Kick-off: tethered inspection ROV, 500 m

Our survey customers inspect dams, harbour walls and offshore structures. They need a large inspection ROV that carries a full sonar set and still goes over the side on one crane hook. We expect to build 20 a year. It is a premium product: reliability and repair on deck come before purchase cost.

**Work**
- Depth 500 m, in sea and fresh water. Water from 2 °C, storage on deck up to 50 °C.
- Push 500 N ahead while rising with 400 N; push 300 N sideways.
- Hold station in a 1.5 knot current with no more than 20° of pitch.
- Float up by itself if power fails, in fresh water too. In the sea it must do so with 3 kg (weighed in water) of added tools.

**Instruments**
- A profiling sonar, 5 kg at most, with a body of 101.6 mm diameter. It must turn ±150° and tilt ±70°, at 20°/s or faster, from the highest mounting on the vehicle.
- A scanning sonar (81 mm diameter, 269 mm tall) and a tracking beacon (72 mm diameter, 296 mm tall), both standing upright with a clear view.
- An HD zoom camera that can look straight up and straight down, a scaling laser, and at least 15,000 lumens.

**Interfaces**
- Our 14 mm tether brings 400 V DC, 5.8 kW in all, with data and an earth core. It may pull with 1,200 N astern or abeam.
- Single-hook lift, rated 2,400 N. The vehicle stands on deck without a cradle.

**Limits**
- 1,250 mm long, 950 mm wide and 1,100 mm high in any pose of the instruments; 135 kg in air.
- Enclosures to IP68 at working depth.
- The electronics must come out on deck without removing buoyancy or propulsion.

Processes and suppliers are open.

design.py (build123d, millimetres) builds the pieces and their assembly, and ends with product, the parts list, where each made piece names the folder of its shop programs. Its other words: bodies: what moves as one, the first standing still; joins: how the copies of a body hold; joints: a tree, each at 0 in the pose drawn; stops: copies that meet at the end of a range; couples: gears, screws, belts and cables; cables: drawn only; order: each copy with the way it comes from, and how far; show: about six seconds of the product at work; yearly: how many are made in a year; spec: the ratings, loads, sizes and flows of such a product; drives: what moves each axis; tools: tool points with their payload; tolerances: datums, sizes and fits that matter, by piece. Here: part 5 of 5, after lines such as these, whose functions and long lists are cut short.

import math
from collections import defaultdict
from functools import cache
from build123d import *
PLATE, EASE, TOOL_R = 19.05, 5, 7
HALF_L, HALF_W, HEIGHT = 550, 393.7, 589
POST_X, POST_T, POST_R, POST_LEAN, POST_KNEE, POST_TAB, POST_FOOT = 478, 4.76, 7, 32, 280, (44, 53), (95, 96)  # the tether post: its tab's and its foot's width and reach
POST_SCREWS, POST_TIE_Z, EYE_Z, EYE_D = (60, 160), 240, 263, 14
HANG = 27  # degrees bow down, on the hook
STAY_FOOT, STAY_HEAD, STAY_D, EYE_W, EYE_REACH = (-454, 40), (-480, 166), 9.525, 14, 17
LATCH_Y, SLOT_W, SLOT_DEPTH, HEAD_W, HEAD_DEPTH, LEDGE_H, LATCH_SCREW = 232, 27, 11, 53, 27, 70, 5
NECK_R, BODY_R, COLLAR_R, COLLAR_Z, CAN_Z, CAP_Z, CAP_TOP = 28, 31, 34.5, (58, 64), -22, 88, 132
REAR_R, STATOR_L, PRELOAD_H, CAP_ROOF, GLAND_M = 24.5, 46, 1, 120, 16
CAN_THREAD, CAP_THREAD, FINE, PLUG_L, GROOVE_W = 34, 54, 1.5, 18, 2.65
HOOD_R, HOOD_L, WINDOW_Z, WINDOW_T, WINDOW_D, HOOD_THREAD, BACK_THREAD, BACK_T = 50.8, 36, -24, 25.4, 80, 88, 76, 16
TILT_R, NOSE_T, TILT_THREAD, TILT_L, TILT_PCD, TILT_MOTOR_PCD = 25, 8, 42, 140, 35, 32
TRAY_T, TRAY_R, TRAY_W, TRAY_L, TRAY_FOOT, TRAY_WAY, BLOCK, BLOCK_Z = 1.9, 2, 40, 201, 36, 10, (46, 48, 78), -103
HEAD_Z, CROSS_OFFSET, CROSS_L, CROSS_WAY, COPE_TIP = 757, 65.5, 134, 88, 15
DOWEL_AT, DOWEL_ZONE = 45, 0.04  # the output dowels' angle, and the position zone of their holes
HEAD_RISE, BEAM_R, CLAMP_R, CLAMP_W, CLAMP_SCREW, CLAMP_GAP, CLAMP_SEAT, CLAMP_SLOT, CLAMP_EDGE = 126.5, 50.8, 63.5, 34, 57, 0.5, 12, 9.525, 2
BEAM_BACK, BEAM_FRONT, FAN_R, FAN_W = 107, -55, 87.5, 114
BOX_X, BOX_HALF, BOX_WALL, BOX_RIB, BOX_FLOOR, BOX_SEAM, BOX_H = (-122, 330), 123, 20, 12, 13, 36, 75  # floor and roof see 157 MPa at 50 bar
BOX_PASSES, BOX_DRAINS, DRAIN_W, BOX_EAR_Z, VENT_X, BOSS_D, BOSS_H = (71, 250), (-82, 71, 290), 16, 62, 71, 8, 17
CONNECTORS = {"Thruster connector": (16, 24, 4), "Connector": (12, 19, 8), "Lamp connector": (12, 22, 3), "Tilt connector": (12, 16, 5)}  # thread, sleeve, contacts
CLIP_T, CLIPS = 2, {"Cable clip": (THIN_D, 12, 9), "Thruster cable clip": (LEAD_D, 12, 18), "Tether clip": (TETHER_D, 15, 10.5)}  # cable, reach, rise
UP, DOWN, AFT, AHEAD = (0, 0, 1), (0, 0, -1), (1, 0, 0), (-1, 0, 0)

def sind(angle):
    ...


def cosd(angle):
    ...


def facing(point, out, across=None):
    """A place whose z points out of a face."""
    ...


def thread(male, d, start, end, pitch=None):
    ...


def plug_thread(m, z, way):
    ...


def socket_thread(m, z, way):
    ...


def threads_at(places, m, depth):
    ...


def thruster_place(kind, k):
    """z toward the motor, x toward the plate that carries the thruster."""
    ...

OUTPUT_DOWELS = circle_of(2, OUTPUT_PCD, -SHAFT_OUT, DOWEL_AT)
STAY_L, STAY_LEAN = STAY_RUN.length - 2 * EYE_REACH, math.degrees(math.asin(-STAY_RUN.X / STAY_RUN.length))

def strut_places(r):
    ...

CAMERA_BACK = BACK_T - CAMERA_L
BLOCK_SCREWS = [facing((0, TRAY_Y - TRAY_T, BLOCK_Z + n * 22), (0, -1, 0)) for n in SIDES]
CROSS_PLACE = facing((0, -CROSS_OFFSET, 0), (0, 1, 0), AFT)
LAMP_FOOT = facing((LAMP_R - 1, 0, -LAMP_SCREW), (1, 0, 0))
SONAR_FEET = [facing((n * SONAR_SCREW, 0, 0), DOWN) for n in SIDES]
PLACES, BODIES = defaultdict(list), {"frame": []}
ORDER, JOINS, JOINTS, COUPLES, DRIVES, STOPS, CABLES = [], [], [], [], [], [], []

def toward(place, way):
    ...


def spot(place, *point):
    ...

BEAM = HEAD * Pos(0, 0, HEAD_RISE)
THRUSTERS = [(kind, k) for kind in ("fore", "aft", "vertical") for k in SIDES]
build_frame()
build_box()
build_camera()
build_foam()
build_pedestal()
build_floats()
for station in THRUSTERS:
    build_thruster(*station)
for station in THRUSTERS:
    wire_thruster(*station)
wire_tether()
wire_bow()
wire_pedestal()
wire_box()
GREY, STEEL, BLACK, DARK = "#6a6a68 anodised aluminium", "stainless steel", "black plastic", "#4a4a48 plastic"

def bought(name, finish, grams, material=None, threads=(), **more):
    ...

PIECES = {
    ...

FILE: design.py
    "Rod end": bought("male rod end M6 with a wide ball, stainless", STEEL, 18, "stainless steel 316", [{"male": True, "d": 6, "pitch": 1, "from": spot(Rot(0, STAY_LEAN, 0), EYE_REACH, 0, 0), "to": spot(Rot(0, STAY_LEAN, 0), EYE_REACH + 14, 0, 0)}]),
    "Camera band": bought("worm drive band clamp 12.7 x 110 to 130, stainless", STEEL, 40, "stainless steel 316", flexible=True),
    **{name: bought("worm drive band clamp 12.7 x 76, stainless", STEEL, 32, "stainless steel 316", flexible=True) for name in ("Thruster band", "Upright band")},
    "Latch": bought("rubber T-handle draw latch with its base", "#9a9a98 rubber", 45, "rubber EPDM", threads_at([facing((LATCH_SCREW, 0, 0), DOWN)], 5, 14)),
    "Grommet": bought("rubber grommet for a 10 mm hole and a 5 mm cable", "black rubber", 0.4, "rubber EPDM", flexible=True),
    **{name: bought(f"nylon cable clamp for a {d:g} mm cable", BLACK, round(d / 5), "PA6") for name, (d, _, _) in CLIPS.items()},
    "Penetrator": bought("compression cable gland M12 x 1.5 for a 6 mm cable, with face O-ring, 90 bar", STEEL, 22, "stainless steel 316", [thread(True, 12, 0, -12)]),
    "Thruster gland": bought("compression cable gland M16 x 1.5 for a 9.5 mm cable, with face O-ring, 90 bar", STEEL, 30, "stainless steel 316", [thread(True, GLAND_M, 0, -12)]),
    "Compensator": bought("sprung piston oil compensator 50 ml with relief valve, M12 x 1.5 with face O-ring", GREY, 120, "aluminium 6061-T6", [thread(True, 12, 0, -12)]),
    "Earth lug": bought("crimp ring terminal M4, bent up", "tin", 0.8, "copper"),
    "Leak probe": bought("water leak probe 5 V", "green plastic", 2),
    **{name: bought(f"wet-mate bulkhead connector M{m} x 1.5 with face O-ring and keyed plug, {contacts} contacts, 300 V {25 if m > 12 else 5} A", "black rubber", 90 if m > 12 else 55, "stainless steel 316", [thread(True, m, 0, -BOX_WALL)])
       for name, (m, _, contacts) in CONNECTORS.items()},
    "Tether inlet": bought("wet-mate power inlet M16 x 1.5 with face O-ring and keyed elbow plug, 6 pins, for the 400 V 25 A supply", "black rubber", 110, "stainless steel 316", [thread(True, GLAND_M, 0, -BOX_WALL)]),
    "Depth sensor": bought("digital pressure sensor 60 bar, 16 bit on I2C, M12 x 1.5, 5 V", STEEL, 30, "stainless steel 316", [thread(True, 12, 0, -BOX_WALL)]),
    "Bus converter": bought("isolated bus converter 400 V to 48 V 1750 W", "aluminium", 145),
    "Payload converter": bought("isolated DC converter 400 V to 24 V 600 W", "aluminium", 110),
    "Multiplexer": bought("video and data multiplexer board 24 V 4 W", BLACK, 70),
    "Heading sensor": bought("gyro, compass and roll sensor module 5 V", "red plastic", 18),
    "Thruster stator": bought("frameless brushless motor 48 x 46, 48 V 900 W 9600 rpm, with Hall sensors", "copper", 360),
    "Thruster rotor": bought("frameless brushless motor 48 x 46, 48 V 900 W 9600 rpm, with Hall sensors", "steel", 120),
    "Thruster driver": bought("potted brushless motor driver 48 V 25 A, with opto-isolated 5 V command input", "green plastic", 45),
    **{name: bought("oil-filled high-speed planetary gearbox 42 mm, 4:1, 12000 rpm, 5 N m", "steel", grams) for name, grams in (("Gear ring", 170), ("Gear carrier", 100), ("Sun gear", 8))},
    "Inner magnet": bought("twelve-pole neodymium magnet ring N45SH 28 x 20 x 36", "nickel", 81),
    "Outer magnet": bought("twelve-pole neodymium magnet ring N45SH 42 x 32 x 36, sealed in its back iron", "nickel", 159),
    "Servo stator": bought("frameless brushless motor 38 x 12, 24 V 0.23 N m", "copper", 62),
    "Servo rotor": bought("frameless brushless motor 38 x 12, 24 V 0.23 N m", "steel", 27),
    "Servo driver": bought("pressure-tolerant servo driver 24 V 5 A, 12 A peak, with multi-turn magnetic encoder, RS-485", "green plastic", 16),
    **{name: bought("strain wave gear set, size 17, 100:1", "steel", grams) for name, grams in (("Flexspline", 38), ("Circular spline", 70), ("Wave generator", 50))},
    "Tilt gearmotor": bought("geared DC motor 26 mm, 24 V 11 W, 231:1, with a potentiometer on its output shaft", "steel", 230),
    "Tilt gearmotor shaft": bought("geared DC motor 26 mm, 24 V 11 W, 231:1, with a potentiometer on its output shaft", "steel", 3),
    "Camera block": bought("HD zoom camera block 24 V 4 W", BLACK, 210, None, threads_at([Pos(0, 0, -BLOCK_Z) * s * Pos(0, 0, -TRAY_T) for s in BLOCK_SCREWS], 3, 6)),
    "Lamp": bought("subsea LED lamp 24 V 90 W 9000 lm", "#5e5e5c anodised aluminium", 400, None, threads_at([LAMP_FOOT], 6, 12)),  # the sea cools it
    "Laser": bought("subsea scaling laser 24 V 1 W", "#4c4e58 anodised aluminium", 260, None, [thread(False, 6, 0, 12)]),
    "Sonar body": bought("scanning sonar 24 V 6 W", "#dcdcdc plastic", 1400, None, threads_at(SONAR_FEET, 6, 14)),
    "Sonar boot": bought("scanning sonar 24 V 6 W", "#d81c1c plastic", 300),
    "Beacon": bought("acoustic tracking beacon 24 V 2 W", "#80807e anodised aluminium", 1500, None, threads_at(SONAR_FEET, 6, 14)),
    "Multibeam": bought("multibeam profiling sonar 24 V 18 W", GREY, 4200),
}

SCREWED = {
    "Thruster body": [plug_thread(CAN_THREAD, CAN_Z, -1), plug_thread(CAP_THREAD, CAP_Z, 1)],
    "Thruster cap": [socket_thread(CAP_THREAD, CAP_Z, 1)],
    "Coupling can": [socket_thread(CAN_THREAD, CAN_Z, -1)],
    "Strut": [thread(True, 5, -9, -1.5)],
    "Camera tube": [thread(True, HOOD_THREAD, WINDOW_Z, -HOOD_L + 2), socket_thread(BACK_THREAD, CAMERA_BACK, 1)],
    "Camera hood": [thread(False, HOOD_THREAD, -HOOD_L, WINDOW_Z - 2.5)],
    "Camera back": [plug_thread(BACK_THREAD, CAMERA_BACK, 1)],
    "Tilt nose": [plug_thread(TILT_THREAD, NOSE_T, 1)],
    "Tilt can": [socket_thread(TILT_THREAD, NOSE_T, 1)],
    "Vent plug": [thread(True, 12, -13, -2.5)],
}
for piece, threads in SCREWED.items():
    PIECES[piece]["threads"] = threads
PIECES["Thruster body"]["threads"] = SCREWED["Thruster body"] + threads_at(strut_places(NECK_R), 5, 10.5)
PIECES["Box lid"]["threads"] = threads_at([Pos(VENT_X, 0, BOX_H)], 12, BOX_FLOOR)
PIECES["Button screw M6x35"]["finish"] = "blackened steel"


def thrust(turns, **more):
    return {**{f"{kind} {'port' if k < 0 else 'starboard'} propeller": k * 360 * turns for kind, k in THRUSTERS}, **more}


product = {
    "name": "Six-thruster inspection ROV",
    "yearly": 20,
    "pieces": PIECES,
    "bodies": BODIES,
    "joins": JOINS,
    "joints": JOINTS,
    "stops": STOPS,
    "couples": COUPLES,
    "drives": DRIVES,
    # The dowel holes are reamed through hardened jig bushes and gauged, so that both dowels go in at once.
    "tolerances": {piece: {"features": [{"at": spot(place * s, 0, 0, depth), "position": DOWEL_ZONE} for s in OUTPUT_DOWELS]}
                   for piece, place, depth in (("Drive shaft", Pos(), 2), ("Tilt arm", CROSS_PLACE, -2))},
    "tools": [{"on": "Sonar saddle-1", "at": spot(BEAM, 0, 0, 0), "payload_kg": 5}],

    # Rails. The tether brings 400 V DC at 14.5 A, data and an earth core to the inlet on the box's stern; its mesh grip is shackled to the tether post.
    # The earth core ends on the box's floor, and a bonding wire goes on to the lid. The console holds the 16 A breaker; its stop button and its insulation monitor open the tether's contactor, which cuts every drive.
    # 48 V: three bus converters of 36 A. Each feeds a fuse board, and that two thrusters behind 25 A, 58 V fuses. Each thruster's own driver reads its Hall sensors and limits it to 22 A, so that a fouled propeller blows no fuse.
    # Each command goes from the control board to the driver's opto-coupler and back to the control board's ground on a pair of its own; the 48 V rails stay isolated.
    # The two vertical thrusters are on different converters, and the control board holds every pair to 36 A: 490 N upward with 600 N ahead. It eases the surge thrust when the pitch passes 20 degrees.
    # 24 V 25 A: the payload converter, fed from the tether. It supplies the control board and the payload board, which has a resettable fuse for each of
    # scanning sonar, camera, laser, beacon, pan and tilt drivers, multibeam and multiplexer, and a switch for all but the last; they are off at power-up.
    # 5 V 0.5 A: made on the control board, for its processor, the heading and depth sensors and a leak probe in each bay; the sensors and the payload board's switches are on I2C.
    # It has a 1 A fuse of its own, ahead of the 15 A one for lamps and camera tilt, and a diode and 470 uF carry it for 0.1 s while another fuse clears a short.
    # The control board drives the camera's gearmotor (0.8 A) and reads its potentiometer, and talks to the multiplexer on RS-485.
    # It dims both lamps (3.8 A each, behind a fast 5 A fuse each); it holds them to a third, and the laser off, until the depth sensor reads water.
    "cables": CABLES,
    "order": ORDER,
    "show": [
        {"move": thrust(2, **{"camera tilt": -50, "pan": 60, "tilt": -30}), "seconds": 2, "steady": True},
        {"light": True, "seconds": 0.3},
        {"move": thrust(5, **{"camera tilt": 45, "pan": -110, "tilt": 50}), "seconds": 2.7, "steady": True},
        {"move": thrust(7, **{"camera tilt": 0, "pan": 0, "tilt": 0}), "seconds": 1.8, "steady": True},
    ],
    "spec": {"grams": 100000, "size": [2 * HALF_L, 2 * (HALF_W + PLATE), HEAD_Z + HEAD_RISE + FAN_R], "volts": 400, "watts": 5800, "ip": 68,
             "loads": [{"on": "Lifting loop-1", "newtons": 2400, "way": [sind(HANG), 0, cosd(HANG)]},
                       *[{"on": "Tether post-1", "newtons": 1200, "way": way, "at": [POST_X, 0, EYE_Z]} for way in (AFT, (0, 1, 0))],
                       {"on": "Left propeller-1", "newtons": 250, "way": toward(thruster_place("fore", -1), UP)}]},
}
